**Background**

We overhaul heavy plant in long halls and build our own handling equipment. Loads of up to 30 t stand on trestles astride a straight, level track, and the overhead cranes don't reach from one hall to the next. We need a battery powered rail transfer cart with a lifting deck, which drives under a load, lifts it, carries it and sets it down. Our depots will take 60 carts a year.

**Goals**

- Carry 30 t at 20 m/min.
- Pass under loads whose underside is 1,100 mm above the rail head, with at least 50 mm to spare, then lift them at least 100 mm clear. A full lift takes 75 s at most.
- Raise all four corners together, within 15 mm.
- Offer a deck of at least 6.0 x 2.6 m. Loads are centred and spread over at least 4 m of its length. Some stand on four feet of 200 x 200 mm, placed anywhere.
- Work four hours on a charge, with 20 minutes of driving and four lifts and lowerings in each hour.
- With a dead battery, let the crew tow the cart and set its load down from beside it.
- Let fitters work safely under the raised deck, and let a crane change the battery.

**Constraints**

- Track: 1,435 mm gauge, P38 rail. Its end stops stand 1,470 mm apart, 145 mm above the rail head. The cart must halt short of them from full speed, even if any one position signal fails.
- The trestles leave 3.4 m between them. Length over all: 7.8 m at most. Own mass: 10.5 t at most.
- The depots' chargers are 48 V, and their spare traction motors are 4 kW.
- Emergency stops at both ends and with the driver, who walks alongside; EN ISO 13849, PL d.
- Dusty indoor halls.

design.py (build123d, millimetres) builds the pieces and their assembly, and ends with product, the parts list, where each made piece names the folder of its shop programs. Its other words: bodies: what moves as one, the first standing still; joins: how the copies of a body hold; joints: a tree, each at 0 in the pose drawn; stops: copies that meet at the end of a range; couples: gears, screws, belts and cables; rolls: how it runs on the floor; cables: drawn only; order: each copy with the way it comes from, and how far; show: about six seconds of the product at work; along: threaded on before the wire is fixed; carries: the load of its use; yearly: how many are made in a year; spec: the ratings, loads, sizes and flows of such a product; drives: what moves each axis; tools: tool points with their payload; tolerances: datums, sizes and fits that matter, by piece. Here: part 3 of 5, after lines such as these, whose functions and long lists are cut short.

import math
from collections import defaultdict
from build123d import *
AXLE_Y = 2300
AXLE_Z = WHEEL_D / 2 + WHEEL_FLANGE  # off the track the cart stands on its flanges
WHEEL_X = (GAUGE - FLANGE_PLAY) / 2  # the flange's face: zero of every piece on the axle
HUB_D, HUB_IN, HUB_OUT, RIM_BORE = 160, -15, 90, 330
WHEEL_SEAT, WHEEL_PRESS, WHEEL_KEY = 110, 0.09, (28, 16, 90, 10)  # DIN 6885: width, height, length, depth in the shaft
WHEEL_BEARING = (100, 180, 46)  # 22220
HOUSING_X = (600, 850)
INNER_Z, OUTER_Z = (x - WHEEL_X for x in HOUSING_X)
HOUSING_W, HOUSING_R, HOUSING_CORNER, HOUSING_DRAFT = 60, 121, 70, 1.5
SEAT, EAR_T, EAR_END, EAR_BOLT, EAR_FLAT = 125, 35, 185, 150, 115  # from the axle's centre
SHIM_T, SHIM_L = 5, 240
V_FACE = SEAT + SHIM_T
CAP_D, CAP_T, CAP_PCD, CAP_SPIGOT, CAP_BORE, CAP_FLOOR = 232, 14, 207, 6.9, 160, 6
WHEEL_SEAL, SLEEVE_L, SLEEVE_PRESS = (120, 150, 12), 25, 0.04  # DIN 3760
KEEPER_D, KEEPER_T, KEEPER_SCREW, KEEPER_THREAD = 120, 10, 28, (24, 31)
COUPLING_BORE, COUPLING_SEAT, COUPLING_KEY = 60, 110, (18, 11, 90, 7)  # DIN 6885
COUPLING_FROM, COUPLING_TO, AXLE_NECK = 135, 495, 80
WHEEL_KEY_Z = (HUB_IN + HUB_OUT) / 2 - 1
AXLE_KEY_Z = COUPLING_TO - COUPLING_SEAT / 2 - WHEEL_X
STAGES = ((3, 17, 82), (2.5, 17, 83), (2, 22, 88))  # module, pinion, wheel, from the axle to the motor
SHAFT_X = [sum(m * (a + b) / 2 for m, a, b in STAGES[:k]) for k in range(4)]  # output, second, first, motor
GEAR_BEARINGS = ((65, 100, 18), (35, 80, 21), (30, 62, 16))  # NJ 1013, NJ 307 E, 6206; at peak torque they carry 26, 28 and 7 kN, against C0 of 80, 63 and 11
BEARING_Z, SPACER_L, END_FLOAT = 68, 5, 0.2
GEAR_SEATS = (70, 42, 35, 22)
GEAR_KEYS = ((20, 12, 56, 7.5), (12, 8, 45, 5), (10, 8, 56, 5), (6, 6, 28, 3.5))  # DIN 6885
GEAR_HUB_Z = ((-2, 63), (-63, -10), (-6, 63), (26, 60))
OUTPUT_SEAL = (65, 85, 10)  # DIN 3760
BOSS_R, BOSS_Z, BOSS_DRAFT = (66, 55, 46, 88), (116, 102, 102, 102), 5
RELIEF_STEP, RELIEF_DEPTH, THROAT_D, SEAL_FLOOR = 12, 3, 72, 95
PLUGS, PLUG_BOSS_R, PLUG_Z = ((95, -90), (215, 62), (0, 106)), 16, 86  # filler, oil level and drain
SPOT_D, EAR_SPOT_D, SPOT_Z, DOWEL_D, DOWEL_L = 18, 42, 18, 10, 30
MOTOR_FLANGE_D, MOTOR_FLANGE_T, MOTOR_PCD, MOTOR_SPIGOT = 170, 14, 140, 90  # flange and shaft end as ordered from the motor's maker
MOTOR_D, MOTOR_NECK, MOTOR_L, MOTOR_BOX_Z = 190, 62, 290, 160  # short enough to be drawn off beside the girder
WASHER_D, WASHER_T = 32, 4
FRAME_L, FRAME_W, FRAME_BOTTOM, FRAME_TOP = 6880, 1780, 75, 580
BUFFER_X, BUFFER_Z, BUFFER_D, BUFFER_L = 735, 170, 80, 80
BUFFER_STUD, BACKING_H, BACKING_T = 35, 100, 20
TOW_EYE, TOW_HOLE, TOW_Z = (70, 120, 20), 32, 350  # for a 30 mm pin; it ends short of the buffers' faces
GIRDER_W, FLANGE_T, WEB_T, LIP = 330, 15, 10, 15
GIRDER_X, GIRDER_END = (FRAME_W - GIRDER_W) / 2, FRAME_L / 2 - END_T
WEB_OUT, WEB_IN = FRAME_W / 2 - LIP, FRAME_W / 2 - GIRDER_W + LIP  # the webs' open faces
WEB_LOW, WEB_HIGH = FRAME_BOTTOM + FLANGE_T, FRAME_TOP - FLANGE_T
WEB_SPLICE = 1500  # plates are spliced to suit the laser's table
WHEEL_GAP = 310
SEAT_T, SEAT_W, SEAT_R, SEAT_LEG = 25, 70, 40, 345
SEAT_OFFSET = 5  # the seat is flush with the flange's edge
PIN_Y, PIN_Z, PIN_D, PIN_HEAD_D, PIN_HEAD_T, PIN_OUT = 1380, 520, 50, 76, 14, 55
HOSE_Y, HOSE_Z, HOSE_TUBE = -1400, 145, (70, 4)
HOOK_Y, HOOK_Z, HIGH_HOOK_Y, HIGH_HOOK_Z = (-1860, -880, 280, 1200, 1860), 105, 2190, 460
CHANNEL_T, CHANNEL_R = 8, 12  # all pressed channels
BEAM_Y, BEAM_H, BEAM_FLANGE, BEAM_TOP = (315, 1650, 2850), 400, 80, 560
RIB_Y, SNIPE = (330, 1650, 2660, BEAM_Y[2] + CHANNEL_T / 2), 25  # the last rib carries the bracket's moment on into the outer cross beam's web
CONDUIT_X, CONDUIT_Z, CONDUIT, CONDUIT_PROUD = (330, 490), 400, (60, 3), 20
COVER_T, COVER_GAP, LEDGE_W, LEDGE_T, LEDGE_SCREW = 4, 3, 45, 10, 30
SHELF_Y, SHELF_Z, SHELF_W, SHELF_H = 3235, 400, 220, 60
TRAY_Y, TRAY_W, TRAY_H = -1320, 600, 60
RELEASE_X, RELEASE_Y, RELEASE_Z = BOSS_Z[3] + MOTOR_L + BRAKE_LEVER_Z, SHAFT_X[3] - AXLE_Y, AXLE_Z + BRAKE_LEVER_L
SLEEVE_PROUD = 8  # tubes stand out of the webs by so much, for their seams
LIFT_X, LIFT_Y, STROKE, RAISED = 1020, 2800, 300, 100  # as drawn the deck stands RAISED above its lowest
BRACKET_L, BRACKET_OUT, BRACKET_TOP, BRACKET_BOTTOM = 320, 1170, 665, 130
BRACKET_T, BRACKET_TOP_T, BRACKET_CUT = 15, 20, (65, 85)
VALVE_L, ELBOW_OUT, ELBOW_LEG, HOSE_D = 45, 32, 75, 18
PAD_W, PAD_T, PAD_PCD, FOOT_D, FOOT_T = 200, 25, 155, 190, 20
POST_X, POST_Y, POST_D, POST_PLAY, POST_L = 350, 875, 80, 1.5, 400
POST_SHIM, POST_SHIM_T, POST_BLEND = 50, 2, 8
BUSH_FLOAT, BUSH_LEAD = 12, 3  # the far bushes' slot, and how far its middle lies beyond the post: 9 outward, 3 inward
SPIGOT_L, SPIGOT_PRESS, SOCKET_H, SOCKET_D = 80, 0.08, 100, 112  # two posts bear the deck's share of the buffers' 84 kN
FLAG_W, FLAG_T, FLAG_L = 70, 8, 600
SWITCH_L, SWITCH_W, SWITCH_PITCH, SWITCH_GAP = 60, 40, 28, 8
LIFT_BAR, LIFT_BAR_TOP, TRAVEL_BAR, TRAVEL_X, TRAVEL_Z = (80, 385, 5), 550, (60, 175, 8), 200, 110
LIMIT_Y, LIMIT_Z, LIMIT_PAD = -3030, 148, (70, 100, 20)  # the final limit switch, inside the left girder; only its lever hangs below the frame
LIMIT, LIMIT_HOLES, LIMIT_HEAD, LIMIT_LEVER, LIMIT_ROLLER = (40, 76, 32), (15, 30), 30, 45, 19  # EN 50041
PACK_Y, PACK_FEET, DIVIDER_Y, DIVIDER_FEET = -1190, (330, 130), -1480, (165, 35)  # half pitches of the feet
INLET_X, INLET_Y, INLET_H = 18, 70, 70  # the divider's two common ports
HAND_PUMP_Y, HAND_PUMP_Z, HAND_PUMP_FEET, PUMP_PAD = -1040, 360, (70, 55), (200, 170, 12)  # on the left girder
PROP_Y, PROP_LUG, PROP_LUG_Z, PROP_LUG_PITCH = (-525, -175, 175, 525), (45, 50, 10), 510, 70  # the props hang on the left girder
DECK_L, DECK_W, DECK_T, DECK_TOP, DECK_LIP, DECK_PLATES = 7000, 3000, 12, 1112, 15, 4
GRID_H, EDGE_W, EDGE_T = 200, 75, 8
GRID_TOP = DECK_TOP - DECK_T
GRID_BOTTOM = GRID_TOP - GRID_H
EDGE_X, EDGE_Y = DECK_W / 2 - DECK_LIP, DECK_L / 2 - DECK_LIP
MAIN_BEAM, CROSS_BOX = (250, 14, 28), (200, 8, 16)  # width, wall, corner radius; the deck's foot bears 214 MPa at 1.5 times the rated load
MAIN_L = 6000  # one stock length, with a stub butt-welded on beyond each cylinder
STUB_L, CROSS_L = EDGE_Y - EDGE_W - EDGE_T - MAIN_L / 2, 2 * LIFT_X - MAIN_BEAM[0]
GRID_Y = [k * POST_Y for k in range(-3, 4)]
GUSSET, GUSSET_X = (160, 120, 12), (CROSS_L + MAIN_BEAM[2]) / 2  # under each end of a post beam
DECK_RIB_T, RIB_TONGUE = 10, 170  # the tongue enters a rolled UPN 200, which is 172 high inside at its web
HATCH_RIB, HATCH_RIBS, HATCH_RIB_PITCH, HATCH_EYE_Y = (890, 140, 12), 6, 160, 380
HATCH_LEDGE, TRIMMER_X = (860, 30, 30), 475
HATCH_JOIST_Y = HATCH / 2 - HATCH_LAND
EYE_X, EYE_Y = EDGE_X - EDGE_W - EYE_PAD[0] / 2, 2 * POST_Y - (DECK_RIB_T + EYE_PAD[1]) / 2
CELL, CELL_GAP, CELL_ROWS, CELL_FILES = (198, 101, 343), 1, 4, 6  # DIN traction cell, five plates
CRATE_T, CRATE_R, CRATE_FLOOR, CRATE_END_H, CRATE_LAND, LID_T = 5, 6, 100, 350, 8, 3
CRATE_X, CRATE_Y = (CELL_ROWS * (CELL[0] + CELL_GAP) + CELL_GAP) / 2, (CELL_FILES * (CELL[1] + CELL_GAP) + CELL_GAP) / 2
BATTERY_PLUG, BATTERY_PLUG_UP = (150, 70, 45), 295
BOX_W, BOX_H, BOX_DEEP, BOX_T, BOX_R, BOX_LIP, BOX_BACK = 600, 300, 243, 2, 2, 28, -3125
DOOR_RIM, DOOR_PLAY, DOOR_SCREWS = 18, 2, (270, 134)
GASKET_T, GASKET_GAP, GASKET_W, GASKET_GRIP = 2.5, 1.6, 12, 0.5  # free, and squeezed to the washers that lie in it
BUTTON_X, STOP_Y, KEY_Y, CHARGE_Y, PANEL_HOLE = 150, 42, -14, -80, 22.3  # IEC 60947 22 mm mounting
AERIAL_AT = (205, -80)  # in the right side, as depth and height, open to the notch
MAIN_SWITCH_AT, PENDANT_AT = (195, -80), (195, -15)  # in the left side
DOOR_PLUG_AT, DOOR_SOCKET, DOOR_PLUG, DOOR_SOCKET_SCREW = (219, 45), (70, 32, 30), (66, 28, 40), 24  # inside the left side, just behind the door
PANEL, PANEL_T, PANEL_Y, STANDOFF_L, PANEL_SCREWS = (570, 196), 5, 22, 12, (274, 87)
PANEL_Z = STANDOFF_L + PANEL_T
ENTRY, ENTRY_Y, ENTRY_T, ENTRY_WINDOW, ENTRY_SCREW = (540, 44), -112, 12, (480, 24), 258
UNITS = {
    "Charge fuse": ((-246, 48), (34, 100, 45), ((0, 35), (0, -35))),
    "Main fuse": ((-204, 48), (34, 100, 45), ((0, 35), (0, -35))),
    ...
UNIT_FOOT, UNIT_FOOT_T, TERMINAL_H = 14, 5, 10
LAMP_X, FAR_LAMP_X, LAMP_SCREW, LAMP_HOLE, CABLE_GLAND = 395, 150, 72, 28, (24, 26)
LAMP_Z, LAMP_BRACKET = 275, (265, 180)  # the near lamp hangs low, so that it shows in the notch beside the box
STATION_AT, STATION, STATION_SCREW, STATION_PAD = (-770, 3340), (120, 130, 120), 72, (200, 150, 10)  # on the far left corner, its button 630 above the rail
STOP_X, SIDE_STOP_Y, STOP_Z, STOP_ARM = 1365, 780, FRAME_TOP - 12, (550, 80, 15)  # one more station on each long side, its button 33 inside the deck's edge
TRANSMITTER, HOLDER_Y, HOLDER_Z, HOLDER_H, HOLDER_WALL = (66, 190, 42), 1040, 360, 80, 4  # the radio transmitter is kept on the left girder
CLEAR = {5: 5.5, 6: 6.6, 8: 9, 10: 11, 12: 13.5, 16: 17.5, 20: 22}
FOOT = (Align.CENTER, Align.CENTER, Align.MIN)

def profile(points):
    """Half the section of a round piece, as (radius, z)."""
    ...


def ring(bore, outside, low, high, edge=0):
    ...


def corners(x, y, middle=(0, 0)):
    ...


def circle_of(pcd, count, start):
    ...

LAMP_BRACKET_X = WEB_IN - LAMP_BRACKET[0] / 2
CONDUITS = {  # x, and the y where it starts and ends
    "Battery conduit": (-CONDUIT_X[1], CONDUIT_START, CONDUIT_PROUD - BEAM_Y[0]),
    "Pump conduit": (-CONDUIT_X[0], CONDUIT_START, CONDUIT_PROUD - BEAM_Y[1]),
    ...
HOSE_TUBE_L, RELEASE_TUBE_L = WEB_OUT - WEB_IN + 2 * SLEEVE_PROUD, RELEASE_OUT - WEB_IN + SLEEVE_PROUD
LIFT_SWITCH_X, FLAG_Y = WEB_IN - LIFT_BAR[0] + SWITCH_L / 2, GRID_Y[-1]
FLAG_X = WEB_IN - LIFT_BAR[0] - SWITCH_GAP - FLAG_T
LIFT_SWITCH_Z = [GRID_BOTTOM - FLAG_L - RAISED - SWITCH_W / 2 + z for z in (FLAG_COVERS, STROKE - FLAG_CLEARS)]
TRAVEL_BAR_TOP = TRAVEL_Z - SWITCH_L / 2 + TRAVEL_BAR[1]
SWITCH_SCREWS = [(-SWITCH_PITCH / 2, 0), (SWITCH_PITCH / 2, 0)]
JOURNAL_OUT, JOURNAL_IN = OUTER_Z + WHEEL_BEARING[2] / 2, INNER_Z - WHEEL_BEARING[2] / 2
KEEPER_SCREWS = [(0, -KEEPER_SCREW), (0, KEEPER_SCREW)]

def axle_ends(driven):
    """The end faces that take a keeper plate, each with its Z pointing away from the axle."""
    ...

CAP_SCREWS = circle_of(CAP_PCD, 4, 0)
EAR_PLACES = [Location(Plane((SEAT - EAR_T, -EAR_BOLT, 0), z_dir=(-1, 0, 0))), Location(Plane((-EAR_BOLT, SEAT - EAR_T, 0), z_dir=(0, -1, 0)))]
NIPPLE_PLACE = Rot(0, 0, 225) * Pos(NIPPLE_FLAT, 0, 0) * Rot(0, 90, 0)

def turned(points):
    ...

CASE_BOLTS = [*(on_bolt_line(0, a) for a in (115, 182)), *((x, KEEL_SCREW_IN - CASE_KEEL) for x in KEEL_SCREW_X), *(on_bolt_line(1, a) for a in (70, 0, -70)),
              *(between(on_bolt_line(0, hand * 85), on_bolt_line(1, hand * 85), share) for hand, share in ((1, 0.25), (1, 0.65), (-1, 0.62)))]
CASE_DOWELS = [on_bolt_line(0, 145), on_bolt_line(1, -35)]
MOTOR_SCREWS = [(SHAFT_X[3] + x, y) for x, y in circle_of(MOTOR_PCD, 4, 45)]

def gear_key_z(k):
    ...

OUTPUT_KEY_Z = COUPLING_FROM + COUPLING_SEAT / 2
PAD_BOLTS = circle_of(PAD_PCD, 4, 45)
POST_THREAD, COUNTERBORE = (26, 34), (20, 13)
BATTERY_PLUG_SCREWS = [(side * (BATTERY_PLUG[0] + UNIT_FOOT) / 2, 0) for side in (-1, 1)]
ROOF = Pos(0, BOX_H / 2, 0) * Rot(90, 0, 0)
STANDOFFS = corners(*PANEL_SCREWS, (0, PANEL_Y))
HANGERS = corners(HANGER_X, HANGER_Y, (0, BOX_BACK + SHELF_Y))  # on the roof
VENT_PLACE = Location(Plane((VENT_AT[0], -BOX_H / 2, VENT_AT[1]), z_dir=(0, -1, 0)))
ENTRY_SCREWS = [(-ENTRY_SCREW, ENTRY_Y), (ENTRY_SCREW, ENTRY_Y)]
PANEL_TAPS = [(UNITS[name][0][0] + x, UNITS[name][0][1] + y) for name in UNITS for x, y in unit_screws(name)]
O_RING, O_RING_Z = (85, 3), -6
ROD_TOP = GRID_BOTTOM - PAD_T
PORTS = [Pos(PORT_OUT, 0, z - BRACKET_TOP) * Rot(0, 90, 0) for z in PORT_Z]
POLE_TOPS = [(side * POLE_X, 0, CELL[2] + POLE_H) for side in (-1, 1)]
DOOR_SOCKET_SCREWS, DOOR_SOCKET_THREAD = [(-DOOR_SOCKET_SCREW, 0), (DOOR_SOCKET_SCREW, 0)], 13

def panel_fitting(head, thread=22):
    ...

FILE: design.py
def make_main_switch():
    with BuildPart() as switch:
        add(panel_fitting([(23, 0), (23, 8, 2), (12, 8), (12, 16), (0, 16)], 32))
        with Locations((0, 0, 16)):
            Box(56, 12, 18, align=FOOT)
    return switch.part


def make_aerial():
    return panel_fitting([(16, 0), (16, 10, 2), (7, 12), (5, 70, 2), (0, 70)])


def make_pendant_socket():
    return panel_fitting([(15, 0), (15, 4), (13, 4), (13, 20, 2), (0, 20)])


def make_box_vent():
    return turned([(0, -12), (16, -12), (16, 0), (23, 0), (23, 5), (20, 5), (20, 23, 3), (0, 23)])


def make_charging_socket():
    return panel_fitting([(23, 0), (23, 5), (20, 5), (20, 23, 3), (0, 23)], 32)


STATION_GLANDS = [Pos(x, STATION[1] / 2, z) * Rot(-90, 0, 0) for x, z in ((-39, 20), (-13, 20), (13, 20), (39, 20), (39, 48))]  # those not in use are plugged
STATION_BUTTON = Pos(0, -STATION[1] / 2, STATION[2] / 2 + 5) * Rot(90, 0, 0)


def make_gland():
    return turned([(0, 0), (CABLE_GLAND[0] / 2, 0), (CABLE_GLAND[0] / 2, CABLE_GLAND[1], 4), (0, CABLE_GLAND[1])])


def make_stop_station():
    """Stands on its foot at z = 0; the far one also joins that end's cables"""
    with BuildPart() as station:
        Box(*STATION, align=FOOT)
        fillet(station.edges().filter_by(Axis.Z), 8)
        Box(2 * STATION_SCREW + 20, 30, 8, align=FOOT)
        with Locations(*STATION_GLANDS):
            add(make_gland())
        with Locations((-STATION_SCREW, 0), (STATION_SCREW, 0)):
            Hole(CLEAR[6] / 2)
    return station.part


def make_station_button():
    return turned([(0, 0), (15, 0), (15, 10), (11, 10), (11, 20), (20, 22), (20, 30), (15, 35), (0, 37)])


POCKET = (TRANSMITTER[0] + 1, HOLDER_H, TRANSMITTER[2] + 1)
TRANSMITTER_IN = Pos(0, HOLDER_WALL - HOLDER_H / 2, 8.5)
TRANSMITTER_STOP = Pos(0, TRANSMITTER[1] - 30, TRANSMITTER[2])


def make_transmitter_holder():
    """A pocket, open at +Y and slit in front for the keys"""
    with BuildPart() as holder:
        Box(2 * STATION_SCREW + 20, 30, 8, align=FOOT)
        Box(POCKET[0] + 2 * HOLDER_WALL, HOLDER_H, 8 + POCKET[2] + HOLDER_WALL, align=FOOT)
        with Locations((0, HOLDER_WALL, 8)):
            Box(*POCKET, align=FOOT, mode=Mode.SUBTRACT)
            Box(POCKET[0] - 16, HOLDER_H, 2 * POCKET[2], align=FOOT, mode=Mode.SUBTRACT)
        with Locations((-STATION_SCREW, 0), (STATION_SCREW, 0)):
            Hole(CLEAR[6] / 2)
    return holder.part


def make_transmitter():
    """The driver carries it: six hold-to-run keys under a stop button; it stands on y = 0"""
    with BuildPart() as transmitter:
        Box(*TRANSMITTER, align=(Align.CENTER, Align.MIN, Align.MIN))
        fillet(transmitter.edges().filter_by(Axis.Z), 10)
        with Locations((0, 80, TRANSMITTER[2])):
            with GridLocations(26, 34, 2, 3):
                Cylinder(9, 3, align=FOOT)
    return transmitter.part

LAMP_NECK, LAMP_R, LAMP_DOME = 42, 52, 130  # the lamp hangs along +Z from its foot
LAMP_BODY_R, LAMP_RIBS, LAMP_COLLAR, LENS_R = 62, 18, 10, 40
CAGE_R, CAGE_WIRE, CAGE_BARS, CAGE_RING_T = 58, 5, 4, 3
CAGE_SCREWS = circle_of(2 * CAGE_R + 2, 3, 30)


def make_lamp_base():
    with BuildPart() as base:
        revolve(profile([(0, 0), (LAMP_SCREW + 10, 0), (LAMP_SCREW + 10, 8, 1), (LAMP_BODY_R, 8), (LAMP_BODY_R, LAMP_NECK), (LENS_R + 3, LAMP_NECK),
                         (LENS_R + 3, LAMP_NECK + LAMP_COLLAR), (0, LAMP_NECK + LAMP_COLLAR)]))
        with PolarLocations(LAMP_BODY_R, LAMP_RIBS, 10):
            Box(4, 3, LAMP_NECK - 6, align=FOOT)
        with Locations(*CAGE_SCREWS):
            Cylinder(7, LAMP_NECK, align=FOOT)
        with Locations(Rot(180, 0, 0)):
            add(make_gland())
        with Locations((-LAMP_SCREW, 0), (LAMP_SCREW, 0)):
            Hole(CLEAR[6] / 2)
    return base.part


def dome(radius, top, foot=LAMP_NECK):
    with BuildSketch(Plane.XZ) as sketch:
        with BuildLine():
            Polyline((radius, top), (radius, foot), (0, foot), (0, top + radius))
            RadiusArc((0, top + radius), (radius, top), radius)
        make_face()
    return sketch.sketch


def make_lamp_lens():
    foot = LAMP_NECK + LAMP_COLLAR
    with BuildPart() as lens:
        revolve(dome(LENS_R, LAMP_DOME - 15, foot))
        revolve(profile(ring(0, 2 * LENS_R + 6, foot, foot + LAMP_COLLAR, 1)))
    return lens.part


def make_lamp_dome():
    with BuildPart() as glass:
        revolve(dome(LAMP_R, LAMP_DOME))
        revolve(dome(LAMP_R - 3, LAMP_DOME), mode=Mode.SUBTRACT)
    return glass.part


def make_lamp_cage():
    """Round bars and three hoops on a flat ring, with the heads of the three screws that hold it."""
    end = math.radians(60)
    with BuildPart() as bar:
        with BuildLine(Plane.XZ):
            Line((CAGE_R, LAMP_NECK + 1), (CAGE_R, LAMP_DOME))
            CenterArc((0, LAMP_DOME), CAGE_R, 0, math.degrees(end))
        with BuildSketch(Plane.XY.offset(LAMP_NECK + 1)):
            with Locations(Pos(CAGE_R, 0) * Rot(0, 0, 180)):
                Circle(CAGE_WIRE / 2)
        sweep()
    with BuildPart() as cage:
        revolve(profile(ring(2 * LAMP_R + 2, 2 * LAMP_BODY_R, LAMP_NECK, LAMP_NECK + CAGE_RING_T)))
        with Locations(*[(x, y, LAMP_NECK) for x, y in CAGE_SCREWS]):
            add(turned([(0, 0), (6, 0), (6, CAGE_RING_T), (4, CAGE_RING_T), (4, CAGE_RING_T + 3, 1), (0, CAGE_RING_T + 3)]))
            with Locations((0, 0, CAGE_RING_T + 3)):
                Box(10, 1.2, 3, mode=Mode.SUBTRACT)
        with PolarLocations(0, CAGE_BARS, 45):
            add(bar.part)
        with Locations((0, 0, LAMP_NECK + 38), (0, 0, LAMP_DOME - 5)):
            Torus(CAGE_R + CAGE_WIRE - 1.5, 2.2)
        with Locations((0, 0, LAMP_DOME + CAGE_R * math.sin(end))):
            Torus(CAGE_R * math.cos(end), 3)
    return cage.part


def make_proximity_switch():
    """Its active face is the +X end, its plug stands on top"""
    with BuildPart() as switch:
        Box(SWITCH_L, SWITCH_W, SWITCH_W - 10, align=FOOT)
        chamfer(switch.edges().filter_by(Axis.X), 2)
        Cylinder(6, SWITCH_W + 5, align=FOOT)
        with Locations(*SWITCH_SCREWS):
            Hole(CLEAR[5] / 2)
    return switch.part


LIMIT_GLAND = Pos(0, LIMIT[1] / 2, LIMIT[2] / 2) * Rot(-90, 0, 0)


def make_final_limit_switch():
    """Its roller lever hangs toward -Y, and a ramp on the track swings it either way; the lever is drawn at rest"""
    width, length, height = LIMIT
    pivot = -(length + LIMIT_HEAD) / 2
    with BuildPart() as switch:
        Box(*LIMIT, align=FOOT)
        chamfer(switch.edges().filter_by(Axis.Z), 2)
        with Locations((0, pivot, 2)):
            Box(width - 6, LIMIT_HEAD, height, align=FOOT)
            Cylinder(5, height + 6, align=FOOT)
        with BuildSketch(Plane.XY.offset(height + 6)):
            with Locations((0, pivot - LIMIT_LEVER / 2)):
                SlotCenterToCenter(LIMIT_LEVER, 14, rotation=90)
        extrude(amount=6)
        with Locations((0, pivot - LIMIT_LEVER, height + 12)):
            Cylinder(LIMIT_ROLLER / 2, 10, align=FOOT)
        with Locations(LIMIT_GLAND):
            add(make_gland())
        with Locations(*corners(*LIMIT_HOLES)):
            Hole(CLEAR[5] / 2)
    return switch.part


# ================================================================ where each copy lies, what holds it, and when it goes in
PLACES, BODIES, JOINS = defaultdict(list), defaultdict(list), []
UP, DOWN, SIDES = (0, 0, 1), (0, 0, -1), (1, -1)
OVER = Rot(180, 0, 0)


def at(origin, x, z):
    return Location(Plane(origin, x_dir=x, z_dir=z))


def along(x, y, z):
    """Flat in the length of the cart: the piece's X along the track, its Y up, its Z across."""
    return at((x, y, z), (0, 1, 0), (1, 0, 0))


def across(x, y, z):
    """Flat across the cart: the piece's X across, its Y up, its Z toward the box end."""
    return at((x, y, z), (1, 0, 0), (0, -1, 0))


def half_turn(side):
    return Rot(0, 0, 0 if side > 0 else 180)


def heading(place, way):
    return [round(v, 6) for v in (place * Pos(way)).position - place.position]


def join(first, others, how="weld"):
    JOINS.extend([first, other, how] for other in others)


class Bench:
    """A group that is built aside, in its own frame."""

    def __init__(self, name, frame=Location(), body="chassis"):
        self.name, self.frame, self.body, self.steps = name, frame, body, []

    def copy(self, piece, place, body=None):
        PLACES[piece].append(self.frame * place)
        name = f"{piece}-{len(PLACES[piece])}"
        BODIES[body or self.body].append(name)
        return name

    def step(self, names, way, travel, then=()):
        """The way in, seen from the place outward; then lists further moves."""
        moves = {"path": [heading(self.frame, move) for move in (Vector(way) * travel, *then)]} if then else {"from": heading(self.frame, way), "travel": travel} if way else {}
        self.steps.append({"put": names, **moves})

    def put(self, piece, place, way=None, travel=100, on=(), how="weld", body=None):
        name = self.copy(piece, place, body)
        self.step([name], way, travel)
        join(name, on, how)
        return name

    def unit(self, parts, way, travel):
        """The parts of one bought unit, as (piece, place, body)."""
        names = [self.copy(*part) for part in parts]
        self.step(names, way, travel)
        return names

    def screws(self, piece, places, travel, on=(), how="press", body=None, then=()):
        """Fasteners, each from its own +Z."""
        for place in places:
            name = self.copy(piece, place, body)
            self.step([name], heading(place, UP), travel, then)
            join(name, on, how)

    def take(self, other, way=None, travel=100):
        self.steps.append({"group": other.name, "steps": other.steps})
        self.step(["@" + other.name], way, travel)


def spots(place, points, z=0):
    return [place * Pos(x, y, z) for x, y in points]


LIFT_SWITCH_Y = FLAG_Y + SWITCH_W / 2
LIFT_SWITCHES = [across(LIFT_SWITCH_X, LIFT_SWITCH_Y, z) * Rot(0, 0, 180) for z in LIFT_SWITCH_Z]
HAND_PUMP = half_turn(-1) * along(WEB_OUT + PUMP_PAD[2], -HAND_PUMP_Y, HAND_PUMP_Z)
STATION_PLACE = Pos(*STATION_AT, FRAME_TOP + STATION_PAD[2]) * half_turn(-1)
HOLDER = half_turn(-1) * along(WEB_OUT + STATION_PAD[2], -HOLDER_Y, HOLDER_Z)
SIDE_STOPS = {side: at((side * STOP_X, SIDE_STOP_Y, STOP_Z), (0, side, 0), UP) for side in SIDES}  # their buttons face outward
FINAL_LIMIT = along(LIMIT_PAD[2] - WEB_IN, LIMIT_Y, LIMIT_Z)


def on_release_rod(x):
    """A place on the rod's axis, its Z toward the knob."""
    return at((x, RELEASE_Y, RELEASE_Z), (0, 1, 0), (-1, 0, 0))


def weld_girder(side):
    """One box girder with its cylinder brackets and hose hooks. Gives its bench, inner and outer webs, bottom flanges, and the end pieces by end."""
    bench, out = Bench("right girder" if side > 0 else "left girder"), (side, 0, 0)
    flange = lambda y, z: Pos(side * GIRDER_X, y, z) * Rot(0, 0, 90)
    tops = {-1: bench.put("Top flange", flange(-GIRDER_END / 2, WEB_HIGH))}
    tops[1] = bench.put("Top flange", flange(GIRDER_END / 2, WEB_HIGH), (0, 1, 0), 100, [tops[-1]])

    def webs(x, kind, way):
        low = side * x - WEB_T / 2
        row = {0: bench.put(f"{kind} middle web", along(low, 0, WEB_LOW), way, 600, tops.values())}
        for end in SIDES:
            piece = f"{kind} release web" if side == end == -1 else f"{kind} end web"
            row[end] = bench.put(piece, half_turn(end) * along(end * side * x - WEB_T / 2, AXLE_Y, AXLE_Z), way, 600, [tops[end], row[0]])
        return row

    inner = webs(WEB_IN + WEB_T / 2, "Inner", DOWN)
    ribs = [(end * (y > WEB_SPLICE), bench.put("Girder rib", across(side * GIRDER_X, end * y + WEB_T / 2, (WEB_LOW + WEB_HIGH) / 2), DOWN, 600, [tops[end], inner[end * (y > WEB_SPLICE)]])) for end in SIDES for y in RIB_Y]
    outer = webs(WEB_OUT - WEB_T / 2, "Outer", out)
    for part, rib in ribs:
        join(rib, [outer[part]])
    lows = {0: bench.put("Middle flange", flange(0, FRAME_BOTTOM), DOWN, 100, [*inner.values(), *outer.values()])}
    bench.put("Hose sleeve", along(side * GIRDER_X - HOSE_TUBE_L / 2, HOSE_Y, HOSE_Z), out, 400, [inner[0], outer[0]])
    ends = {}
    for end in SIDES:
        lows[end] = bench.put("End flange", flange(end * (GIRDER_END + AXLE_Y + WHEEL_GAP) / 2, FRAME_BOTTOM), DOWN, 100, [inner[end], outer[end]])
        bench.put("Buffer backing", at((side * GIRDER_X, end * (GIRDER_END - BACKING_T * (side != end)), BUFFER_Z), (side, 0, 0), (0, -side, 0)), (0, end, 0), 100, [inner[end], outer[end]])
        ends[end] = [tops[end], lows[end], inner[end], outer[end]]
        bench.put("Lifting pin", half_turn(side) * along(WEB_OUT, end * PIN_Y, PIN_Z), out, 400, [inner[0], outer[0]])
        bracket = Pos(0, end * LIFT_Y, 0) * half_turn(side)
        cheeks = [bench.put("Bracket cheek", bracket * across(WEB_OUT, y, BRACKET_BOTTOM), out, 100, [outer[end], tops[end]]) for y in (BRACKET_L / 2, BRACKET_T - BRACKET_L / 2)]
        back = bench.put("Bracket back", bracket * along(WEB_OUT, 0, (FRAME_TOP + BRACKET_TOP - BRACKET_TOP_T) / 2), UP, 100, [tops[end], *cheeks])
        bench.put("Bracket floor", bracket * Pos((WEB_OUT + BRACKET_OUT - BRACKET_CUT[0]) / 2, 0, BRACKET_BOTTOM), out, 350, [outer[end], *cheeks])
        bench.put("Bracket top", bracket * Pos(LIFT_X, 0, BRACKET_TOP - BRACKET_TOP_T), UP, 100, [back, *cheeks])
    for y, z in [(y, HOOK_Z) for y in HOOK_Y] + [(end * HIGH_HOOK_Y, HIGH_HOOK_Z) for end in SIDES]:
        bench.put("Hose hook", Pos(side * WEB_OUT, y, z) * Rot(0, 0, -90 * side), out, 100, [outer[(y > WEB_SPLICE) - (y < -WEB_SPLICE)]])
    arm = bench.put("Stop arm", half_turn(side) * across(WEB_OUT + STOP_ARM[0] / 2, side * SIDE_STOP_Y + STOP_ARM[2] / 2, STOP_Z - STATION_PAD[2] - STOP_ARM[1] / 2), out, 100, [outer[0]])
    bench.put("Station pad", SIDE_STOPS[side] * Pos(0, 0, -STATION_PAD[2]), UP, 100, [arm])
    if side > 0:
        bench.put("Lift switch bar", across(WEB_IN - LIFT_BAR[0] / 2, LIFT_SWITCH_Y + LIFT_BAR[2], LIFT_BAR_TOP), (-1, 0, 0), 100, [inner[1]])
        bench.put("Lamp bracket", Pos(LAMP_BRACKET_X, -SHELF_Y, LAMP_Z), (-1, 0, 0), 100, [inner[-1]])
    else:
        bench.put("Station pad", STATION_PLACE * Pos(0, 0, -STATION_PAD[2]), UP, 100, [tops[1]])
        bench.put("Pump pad", HAND_PUMP * Pos(0, 0, -PUMP_PAD[2]), out, 100, [outer[0]])
        bench.put("Holder pad", HOLDER * Pos(0, 0, -STATION_PAD[2]), out, 100, [outer[0]])
        bench.put("Limit switch pad", FINAL_LIMIT * Pos(0, 0, -LIMIT_PAD[2]), (1, 0, 0), 100, [inner[-1]])
        bench.put("Release sleeve", on_release_rod(SLEEVE_PROUD - WEB_IN), out, 400, [inner[-1], outer[-1]])
        for y in PROP_Y:
            for hand in SIDES:
                bench.put("Prop lug", half_turn(side) * across(WEB_OUT + PROP_LUG[0] / 2, (hand * PROP_LUG_PITCH + PROP_LUG[2]) / 2 - y, PROP_LUG_Z), out, 100, [outer[0]])
    return bench, inner, outer, lows, ends


TRAVEL_LANES = {"slow": -TRAVEL_X, "stop": TRAVEL_X}
TRAVEL_SWITCHES = {(end, job): half_turn(-end) * across(x, -BEAM_Y[2], TRAVEL_Z) * Rot(0, 0, -90) for end in SIDES for job, x in TRAVEL_LANES.items()}


def weld_chassis():
    bench, left = Bench("chassis"), (-1, 0, 0)
    right_girder, right_webs, right_outer, right_lows, right_ends = weld_girder(1)
    left_girder, left_webs, left_outer, left_lows, left_ends = weld_girder(-1)
    bench.take(right_girder)
    spans, beams = [], {}

    def span(piece, place):
        y = place.position.Y
        part = (y > WEB_SPLICE) - (y < -WEB_SPLICE)
        spans.append((bench.put(piece, place, left, 100, [right_webs[part]]), part))
        return spans[-1][0]

    for end in SIDES:
        for y in BEAM_Y:
            facing = -end if y == BEAM_Y[1] else end
            beams[end * y] = span("Cross beam", Pos(0, end * y, 0) * half_turn(-facing) * across(0, 0, BEAM_TOP - BEAM_H / 2))
        span("Guide beam", Pos(0, end * POST_Y + BUSH_LEAD * (end > 0), BEAM_TOP) * OVER)
        for x in TRAVEL_LANES.values():
            bench.put("Travel switch bar", half_turn(-end) * across(x, TRAVEL_BAR[2] - BEAM_Y[2], TRAVEL_BAR_TOP), (0, -end, 0), 100, [beams[end * BEAM_Y[2]]])
    span("Pump tray", Pos(0, TRAY_Y, WEB_LOW))
    bench.put("Reducer bearer", along(0, -AXLE_Y, AXLE_Z), UP, 300, [beams[-BEAM_Y[1]], beams[-BEAM_Y[2]]])
    bench.take(left_girder, left, 400)
    for name, part in spans:
        join(name, [left_webs[part]])
    for name, (x, first, last) in CONDUITS.items():
        held, end = [beam for y, beam in beams.items() if first < y < last], math.copysign(1, first)
        bench.put(name, at((x, first, CONDUIT_Z), (1, 0, 0), (0, 1, 0)), (0, end, 0), FRAME_L / 2 + 50 + (last if end < 0 else -first), held)
    for end, shelf in ((1, "Lamp shelf"), (-1, "Box shelf")):
        bench.put(shelf, Pos(0, end * SHELF_Y, SHELF_Z), (0, end, 0), 350, [right_webs[end], left_webs[end]])
        plate = bench.put("End plate", half_turn(-end) * across(0, -GIRDER_END, FRAME_BOTTOM), (0, end, 0), 100, right_ends[end] + left_ends[end])
        bench.put("Cover ledge", half_turn(end) * Pos(0, GIRDER_END, BEAM_TOP - LEDGE_T), UP, 100, [plate])
        bench.put("Tow eye", half_turn(end) * along(WEB_IN + (WEB_T - TOW_EYE[2]) / 2, FRAME_L / 2, TOW_Z), (0, end, 0), 100, [plate])
    # The ready-milled seats slide in last, from the side, once the frame has shrunk, each pair screwed to a spacer jig that keeps it in line.
    for side, inner, outer, lows in ((1, right_webs, right_outer, right_lows), (-1, left_webs, left_outer, left_lows)):
        for end in SIDES:
            for x, facing, web in ((HOUSING_X[0], side, inner), (HOUSING_X[1], -side, outer)):
                apex = Pos(side * x - facing * SEAT_OFFSET, end * AXLE_Y, AXLE_Z + (V_FACE + SEAT_T) * math.sqrt(2))
                bench.put("Wheel seat", apex * half_turn(facing) * Rot(-135, 0, 0), (side, 0, 0), 400, [web[end], lows[0], lows[end]])
    return bench


def bearing(bench, name, place, way, travel, body, shaft):
    inner, _ = bench.unit([(f"{name} inner ring", place, body), (f"{name} outer ring", place, "chassis")], way, travel)
    join(inner, [shaft], "press")


def key_at(shaft_d, key, z):
    return Pos(shaft_d / 2 - key[3], 0, z)


def build_wheel_unit(side, end):
    """A wheel on its stub axle between two corner housings. Gives its bench, its axle and the places of its ear bolts."""
    driven = end < 0
    body = "driven axle" if driven else "right idle wheel" if side > 0 else "left idle wheel"
    frame = Pos(0, end * AXLE_Y, AXLE_Z) * half_turn(side) * along(WHEEL_X, 0, 0)
    bench = Bench(f"{'right' if side > 0 else 'left'} {'driven' if driven else 'idle'} wheel unit", frame)
    keyed = half_turn(side)  # both driven axles have their keys toward +Y
    shaft = bench.put("Drive axle" if driven else "Idle axle", keyed, body=body)
    bench.put("Wheel key", keyed * key_at(WHEEL_SEAT, WHEEL_KEY, WHEEL_KEY_Z), (side, 0, 0), 30, body=body)
    bench.put("Wheel", keyed, UP, 220, [shaft], "press", body)
    bench.put("Seal sleeve", Pos(0, 0, HUB_OUT), UP, 100, [shaft], "press", body)
    bolts = []
    for hand, z in ((1, OUTER_Z), (-1, INNER_Z)):
        way, reach = (0, 0, hand), 300
        seat = Pos(0, 0, z) * Rot(0, 0, 45)
        faces = {h: seat * (Rot(0, 0, 0) if h > 0 else OVER) * Pos(0, 0, HOUSING_W / 2) for h in SIDES}

        def seal_cap(piece, face, group):
            aside = Bench(f"{bench.name} {group}", frame)
            cap_name = aside.put(piece, face)
            aside.put("Wheel seal", face, heading(face, UP), 30, [cap_name], "press")
            bench.take(aside, way, reach)

        seal_cap("Seal cap", faces[-hand], "outer cap" if hand > 0 else "inner cap")
        bearing(bench, "Wheel bearing", Pos(0, 0, z - WHEEL_BEARING[2] / 2), way, reach, body, shaft)
        through = driven and hand < 0
        if through:
            bench.put("Seal sleeve", Pos(0, 0, JOURNAL_IN - SLEEVE_L), way, reach, [shaft], "press", body)
        else:
            keeper = keyed * axle_ends(driven)[hand < 0] * Pos(0, 0, 1)
            bench.put("Keeper plate", keeper, way, 30, body=body)
            bench.screws("Keeper screw", spots(keeper, KEEPER_SCREWS, KEEPER_T), 35, body=body)
        bench.put("Bearing housing", seat, way, reach)
        if through:
            seal_cap("Coupling cap", faces[hand], "coupling cap")
        else:
            bench.put("Blind cap", faces[hand], way, 40)
        bench.screws("Cap bolt", spots(faces[hand], CAP_SCREWS, CAP_T), 100)
        bench.screws("Grease nipple", [seat * NIPPLE_PLACE * half_turn(hand)], 20)
        for turn, way in ((0, 1), (90, -1)):
            face = seat * Rot(0, 0, turn) * at((SEAT, -way * EAR_BOLT, 0), (0, 0, -way), (1, 0, 0))
            slot_to_wheel = Pos() if way == hand else Pos(0, 0, SHIM_T) * Rot(0, 180, 0)
            bench.put("Seat shim", face * slot_to_wheel, heading(face, UP), 20)
        bolts += [frame * seat * place for place in EAR_PLACES]
    if driven:
        bench.put("Coupling key", keyed * key_at(COUPLING_BORE, COUPLING_KEY, AXLE_KEY_Z), (side, 0, 0), 30, body=body)
    return bench, shaft, bolts


AXLE = along(0, -AXLE_Y, AXLE_Z)
MOTOR = Pos(SHAFT_X[3], 0, BOSS_Z[3])
SHAFTS = (("Output", "driven axle"), ("Second", "second shaft"), ("First", "first shaft"))


def build_drive():
    """Reducer, motor and couplings, with both driven wheel units."""
    bench = Bench("drive", AXLE)
    half = bench.put("Bearer case half", OVER)
    bench.screws("Dowel", [Pos(x, y, -DOWEL_L / 2) for x, y in CASE_DOWELS], 30, [half])
    train = Bench("gear train", AXLE)
    for k in (1, 2, 0):
        (name, body), place, hand = SHAFTS[k], Pos(SHAFT_X[k], 0, 0), -1 if k == 1 else 1
        aside = Bench(f"{name.lower()} gear shaft", AXLE * place, body)
        shaft = aside.put(f"{name} shaft", Pos())
        aside.put(f"{name} wheel key", key_at(GEAR_SEATS[k], GEAR_KEYS[k], gear_key_z(k)), (1, 0, 0), 30)
        aside.put(f"{name} wheel", Pos(), (0, 0, hand), 260, [shaft], "press")
        aside.put(f"{name} spacer", Pos(0, 0, hand * (BEARING_Z - SPACER_L / 2) - SPACER_L / 2), (0, 0, hand), 200)
        bearing(aside, f"{name} bearing", Pos(0, 0, -BEARING_Z - GEAR_BEARINGS[k][2]), DOWN, 200, body, shaft)
        bearing(aside, f"{name} bearing", Pos(0, 0, BEARING_Z), UP, 200, body, shaft)
        train.take(aside, (k - 1, 0, 0) if k != 1 else None, 150)
    bench.take(train, UP, 350)
    bench.put("Motor case half", Pos(), UP, 260)
    bench.screws("Case screw", spots(Pos(), CASE_BOLTS, SPOT_Z), 40)
    for turn, half in ((Pos(), "Motor case half-1"), (OVER, "Bearer case half-1")):
        for k in range(2):
            bench.put("Output seal", turn * Pos(0, 0, SEAL_FLOOR + k * OUTPUT_SEAL[2]), heading(turn, UP), 160, [half], "press")
    for piece, (x, y) in zip(("Breather plug", "Oil plug", "Oil plug"), PLUGS):
        bench.screws(piece, [OVER * Pos(x, y, PLUG_Z)], 20)

    motor, rotor = Bench("motor", AXLE), Pos(SHAFT_X[3], 0, 0) * Rot(0, 0, 180 / STAGES[2][1])
    tail = MOTOR * Pos(0, 0, MOTOR_L)
    motor.unit([("Motor frame", MOTOR, "chassis"), ("Motor armature", rotor * Pos(0, 0, BOSS_Z[3]), "rotor"), ("Brake magnet", tail, "chassis"), ("Brake disc", tail, "rotor")], None, 0)
    motor.put("O-ring", MOTOR * Pos(0, 0, O_RING_Z), DOWN, 90)
    motor.put("Pinion key", rotor * key_at(GEAR_SEATS[3], GEAR_KEYS[3], gear_key_z(3)), heading(rotor, (1, 0, 0)), 20, body="rotor")
    motor.put("Motor pinion", rotor, DOWN, 50, body="rotor")
    motor.put("Pinion washer", rotor * Pos(0, 0, GEAR_HUB_Z[3][0] - WASHER_T), DOWN, 20, body="rotor")
    motor.screws("Pinion bolt", [rotor * Pos(0, 0, GEAR_HUB_Z[3][0] - WASHER_T) * OVER], 30, body="rotor")
    bench.take(motor, UP, 120)
    bench.screws("Motor bolt", spots(Pos(), MOTOR_SCREWS, BOSS_Z[3] + MOTOR_FLANGE_T), 32)

    bolts = []
    for side in SIDES:
        bench.put("Coupling key", key_at(COUPLING_BORE, COUPLING_KEY, side * OUTPUT_KEY_Z), (1, 0, 0), 30, body="driven axle")
        coupling = bench.put("Gear coupling", Pos(0, 0, side * (COUPLING_FROM + COUPLING_TO) / 2), (0, 0, side), 400, ["Output shaft-1"], "press", "driven axle")
        unit, shaft, ears = build_wheel_unit(side, -1)
        bench.take(unit, (0, 0, side), 150)
        join(coupling, [shaft], "press")
        bolts += ears
    return bench, bolts


BATTERY_PLUG_PLACE = half_turn(-1) * along(CRATE_X + CRATE_T, 0, CRATE_T + BATTERY_PLUG_UP)  # from the tray's floor


def fill_battery():
    bench = Bench("battery", Pos(0, 0, CRATE_FLOOR))
    tray = bench.put("Battery tray", Pos())
    for side in SIDES:
        bench.put("Battery tray end", half_turn(side) * along(CRATE_X, 0, CRATE_T), (side, 0, 0), 50, [tray])
    for x, y, minus in CELLS:
        bench.put("Cell", Pos(x, y, CRATE_T) * half_turn(-minus), UP, 500, [tray], "rests")
    poles = [Pos(x, y, CRATE_T) * half_turn(-minus) * Pos(top) for x, y, minus in CELLS for top in POLE_TOPS]
    bench.screws("Battery fuse", poles[-1:], 30)
    bench.step([bench.copy("Pole screw", pole) for pole in poles[:-1]], UP, 30)
    bench.put("Battery plug", BATTERY_PLUG_PLACE, (-1, 0, 0), 50)
    bench.screws("Unit screw", spots(BATTERY_PLUG_PLACE, BATTERY_PLUG_SCREWS, UNIT_FOOT_T), 20)
    return bench


# The cells in the order of the series string: middle, and the side that the minus pole lies on
CELLS = [((row - (CELL_ROWS - 1) / 2) * (CELL[0] + CELL_GAP), (-1) ** row * (k - (CELL_FILES - 1) / 2) * (CELL[1] + CELL_GAP), (-1) ** (row + k)) for row in range(CELL_ROWS) for k in range(CELL_FILES)]
BOX = across(0, BOX_BACK, SHELF_Z - BOX_H / 2)
DOOR_FACE = Pos(0, 0, BOX_DEEP + GASKET_GAP + BOX_T)
FITTINGS = {"Box vent": VENT_PLACE, "Aerial": at((BOX_W / 2, *AERIAL_AT[::-1]), (0, 1, 0), (1, 0, 0)),
            **{name: DOOR_FACE * Pos(BUTTON_X, y) for name, y in (("Stop button", STOP_Y), ("Key switch", KEY_Y), ("Charging socket", CHARGE_Y))},
            **{name: at((-BOX_W / 2, y, z), (0, 1, 0), (-1, 0, 0)) for name, (z, y) in (("Main switch", MAIN_SWITCH_AT), ("Pendant socket", PENDANT_AT))}}
DOOR_SOCKET_PLACE = at((BOX_T - BOX_W / 2, *DOOR_PLUG_AT[::-1]), (0, -1, 0), (1, 0, 0))


def wire_box():
    bench = Bench("control box", BOX)

    def fit(group, name):
        group.put(name, FITTINGS[name], heading(FITTINGS[name], UP), 60)
        group.screws("Socket nut" if name in ("Charging socket", "Main switch", "Box vent") else "Panel nut", [FITTINGS[name] * OVER * Pos(0, 0, BOX_T)], 50)

    shell = bench.put("Box shell", Pos())
    in_lip = lambda edge: [Pos(x, y, BOX_DEEP - BOX_T) * OVER for x, y in corners(*DOOR_SCREWS) if edge * y > 0]
    bench.screws("Clinch nut", spots(Pos(), ENTRY_SCREWS, BOX_T) + in_lip(-1), 10, [shell])
    for place in spots(Pos(), STANDOFFS):
        bench.put("Standoff", place, DOWN, 20, [shell], "press")
    top = Bench("roof", BOX)
    roof = top.put("Box roof", ROOF)
    top.screws("Clinch nut", spots(ROOF, HANGERS, BOX_T) + in_lip(1), 10, [roof])
    bench.take(top, (0, 1, 0), 40)
    join(roof, [shell])
    for piece, side, x in (("Socket side", 1, BOX_W / 2), ("Switch side", -1, BOX_T - BOX_W / 2)):
        bench.put(piece, at((x, 0, 0), (0, 0, 1), (-1, 0, 0)), (side, 0, 0), 20, [shell, roof])
    entry = Pos(0, ENTRY_Y, -ENTRY_T)
    bench.put("Cable entry", entry, DOWN, 20)
    bench.screws("M6 screw", [Pos(x, y, -ENTRY_T) * OVER for x, y in ENTRY_SCREWS], 25)
    panel = Bench("panel", BOX)
    panel.put("Mounting panel", Pos(0, 0, STANDOFF_L))
    for name, (middle, _, _) in UNITS.items():
        panel.put(name, Pos(*middle, PANEL_Z), UP, 120)
    panel.screws("Unit screw", spots(Pos(), PANEL_TAPS, PANEL_Z + UNIT_FOOT_T), 20)
    bench.take(panel, UP, 260)
    bench.screws("Door screw", spots(Pos(), STANDOFFS, PANEL_Z), 20)
    for name in ("Main switch", "Box vent", "Aerial", "Pendant socket"):
        fit(bench, name)
    bench.unit([("Door socket", DOOR_SOCKET_PLACE, "chassis"), ("Door plug", DOOR_SOCKET_PLACE * Pos(0, 0, DOOR_SOCKET[2]), "chassis")], UP, 80)
    bench.screws("Door screw", spots(DOOR_SOCKET_PLACE * OVER, DOOR_SOCKET_SCREWS, BOX_T), 20)
    door = Bench("door", BOX)
    pan = door.put("Box door", DOOR_FACE * Rot(0, 180, 0))
    door.put("Door gasket", DOOR_FACE * Pos(0, 0, -BOX_T - GASKET_T), DOWN, 30, [pan], "glue")
    door.screws("Door washer", spots(DOOR_FACE * OVER, corners(*DOOR_SCREWS), BOX_T), 30)
    for name in ("Stop button", "Key switch", "Charging socket"):
        fit(door, name)
    bench.take(door, UP, 80)
    bench.screws("Door screw", spots(DOOR_FACE, corners(*DOOR_SCREWS)), 20)
    return bench


LIFT_POINTS = [Pos(0, end * LIFT_Y, 0) * half_turn(side) * Pos(LIFT_X, 0, 0) for end in SIDES for side in SIDES]
POST_POINTS = corners(POST_X, POST_Y)
GUIDES = [Pos(x, y + BUSH_LEAD * (y > 0), BEAM_TOP) for x, y in POST_POINTS]

def weld_deck():
    """Built upside down on its plates."""
    bench, middle, pitch = Bench("deck", body="deck"), GRID_TOP - GRID_H / 2, DECK_L / DECK_PLATES
    plates = []
    for k in range(DECK_PLATES):
        y = (k + 0.5) * pitch - DECK_L / 2
        piece, place = ("Middle deck plate", half_turn(y) * Pos(0, 0, GRID_TOP)) if abs(y) < pitch else ("Deck plate", Pos(0, y, GRID_TOP))
        plates.append(bench.put(piece, place, (0, 1, 0) if k else None, 100, plates[-1:]))
    over = lambda y: plates[int((y + 1 + DECK_L / 2) // pitch)]
    mains = {side: bench.put("Main beam", Pos(side * LIFT_X, 0, middle) * Rot(0, 0, 90), DOWN, 250, plates) for side in SIDES}
    stubs = {(side, end): bench.put("Main beam stub", Pos(side * LIFT_X, end * (MAIN_L + STUB_L) / 2, middle) * Rot(0, 0, 90), DOWN, 250, [over(end * EDGE_Y), mains[side]]) for side in SIDES for end in SIDES}
    caps = {(side, end): bench.put("Main beam cap", half_turn(-end) * across(-end * side * LIFT_X, -MAIN_L / 2 - STUB_L, middle), (0, end, 0), 100, [stub]) for (side, end), stub in stubs.items()}
    posts, joists, ribs, edges = {}, {}, {}, {}
    for y in GRID_Y:
        if abs(y) == POST_Y:
            posts[y] = bench.put("Post beam", Pos(0, y, middle), DOWN, 250, [over(y), *mains.values()])
        elif y:
            joists[y] = bench.put("Deck joist", Pos(0, y - EDGE_W / 2, middle), DOWN, 250, [over(y), *mains.values()])
        else:
            pair = [bench.put("Hatch joist", half_turn(end) * Pos(0, HATCH_JOIST_Y, middle), DOWN, 250, [over(end * HATCH_JOIST_Y), *mains.values()]) for end in SIDES]
            for side in SIDES:
                bench.put("Hatch trimmer", half_turn(side) * Pos(TRIMMER_X, 0, middle) * Rot(0, 0, -90), DOWN, 250, [*plates[1:3], *pair])
            for end, joist in zip(SIDES, pair):
                bench.put("Hatch ledge", Pos(0, end * (HATCH_JOIST_Y - HATCH_LEDGE[1] / 2), GRID_TOP - HATCH_RIB[1] - HATCH_LEDGE[2]), DOWN, 100, [joist])
        for side in SIDES:
            ribs[side, y] = bench.put("Deck rib", Pos(0, y, 0) * half_turn(side) * across(LIFT_X + MAIN_BEAM[0] / 2, DECK_RIB_T / 2, middle), DOWN, 250, [over(y), mains[side]])
    for end in SIDES:
        for side in SIDES:
            held = [over(end * POST_Y), over(end * EDGE_Y), *(ribs[side, y] for y in GRID_Y if end * y >= 0), *([edges[side, 1]] if end < 0 else [])]
            edges[side, end] = bench.put("Side edge", at((side * EDGE_X, end * EDGE_Y / 2, middle), (0, end, 0), (0, 0, side * end)), (side, 0, 0), 150, held)
        bench.put("End edge", half_turn(-end) * Pos(0, -EDGE_Y, middle), (0, end, 0), 150, [over(end * EDGE_Y), *(part[side, end] for part in (edges, caps) for side in SIDES)])
    for place in LIFT_POINTS:
        bench.put("Deck pad", place * Pos(0, 0, ROD_TOP), DOWN, 50, [mains[1 if place.position.X > 0 else -1]])
    for x, y in POST_POINTS:
        bench.put("Deck pad", Pos(x, y, ROD_TOP), DOWN, 50, [posts[y]])
    for side, y in corners(1, POST_Y):
        bench.put("Post beam gusset", Pos(side * GUSSET_X, y, GRID_BOTTOM - GUSSET[2]), DOWN, 50, [posts[y], mains[side]])
    for x, y in corners(EYE_X, EYE_Y):
        side, end = math.copysign(1, x), math.copysign(1, y)
        bench.put("Eye pad", Pos(x, y, GRID_BOTTOM), DOWN, 50, [edges[side, end], ribs[side, end * 2 * POST_Y]])
    bench.put("Switch flag", along(FLAG_X, FLAG_Y, GRID_BOTTOM - FLAG_L / 2), DOWN, 50, [joists[FLAG_Y]])
    bench.screws("Eye bolt", [Pos(x, y, GRID_BOTTOM) * OVER for x, y in corners(EYE_X, EYE_Y)], 45)
    for k, (x, y) in enumerate(POST_POINTS, 1):
        under = Pos(x, y, ROD_TOP - POST_SHIM_T)
        bench.step([bench.copy("Post shim", under * at((u, v, 0), (-u, -v, 0), UP)) for u, v in PAD_BOLTS], DOWN, 20)
        post = Bench(f"post {k}", under * Pos(0, 0, -SOCKET_H), "deck")
        socket = post.put("Post socket", Pos())
        post.put("Guide post", Pos(), DOWN, SPIGOT_L + 20, [socket], "press")
        post.screws("Post screw", [Pos(0, 0, SOCKET_H - COUNTERBORE[1])], 50)
        bench.take(post, DOWN, 50)
        bench.screws("Socket bolt", spots(under * OVER, PAD_BOLTS, FOOT_T), 55)
    return bench


LAMPS = [Pos(LAMP_X, -SHELF_Y, LAMP_Z) * OVER, Pos(FAR_LAMP_X, SHELF_Y, SHELF_Z) * OVER]
PACK, DIVIDER = Pos(0, PACK_Y, WEB_LOW + CHANNEL_T), Pos(0, DIVIDER_Y, WEB_LOW + CHANNEL_T)
LOWERING = DIVIDER * Pos(0, INLET_Y, INLET_H)


def elbows(point):
    """The lower elbow points toward the middle of the cart, the upper one down."""
    head, inward = point * Pos(0, 0, BRACKET_TOP), -math.copysign(90, point.position.X * point.position.Y)
    return head * PORTS[0] * Pos(0, 0, VALVE_L) * Rot(0, 0, inward), head * PORTS[1]


def past_cylinder(point, y):
    """A bolt's way from beside a cylinder, between it and the bracket's cheek, to the outside."""
    return [heading(point, move) for move in ((0, math.copysign(BRACKET_L / 2 - 45, y) - y, 0), (DECK_W / 4, 0, 0))]
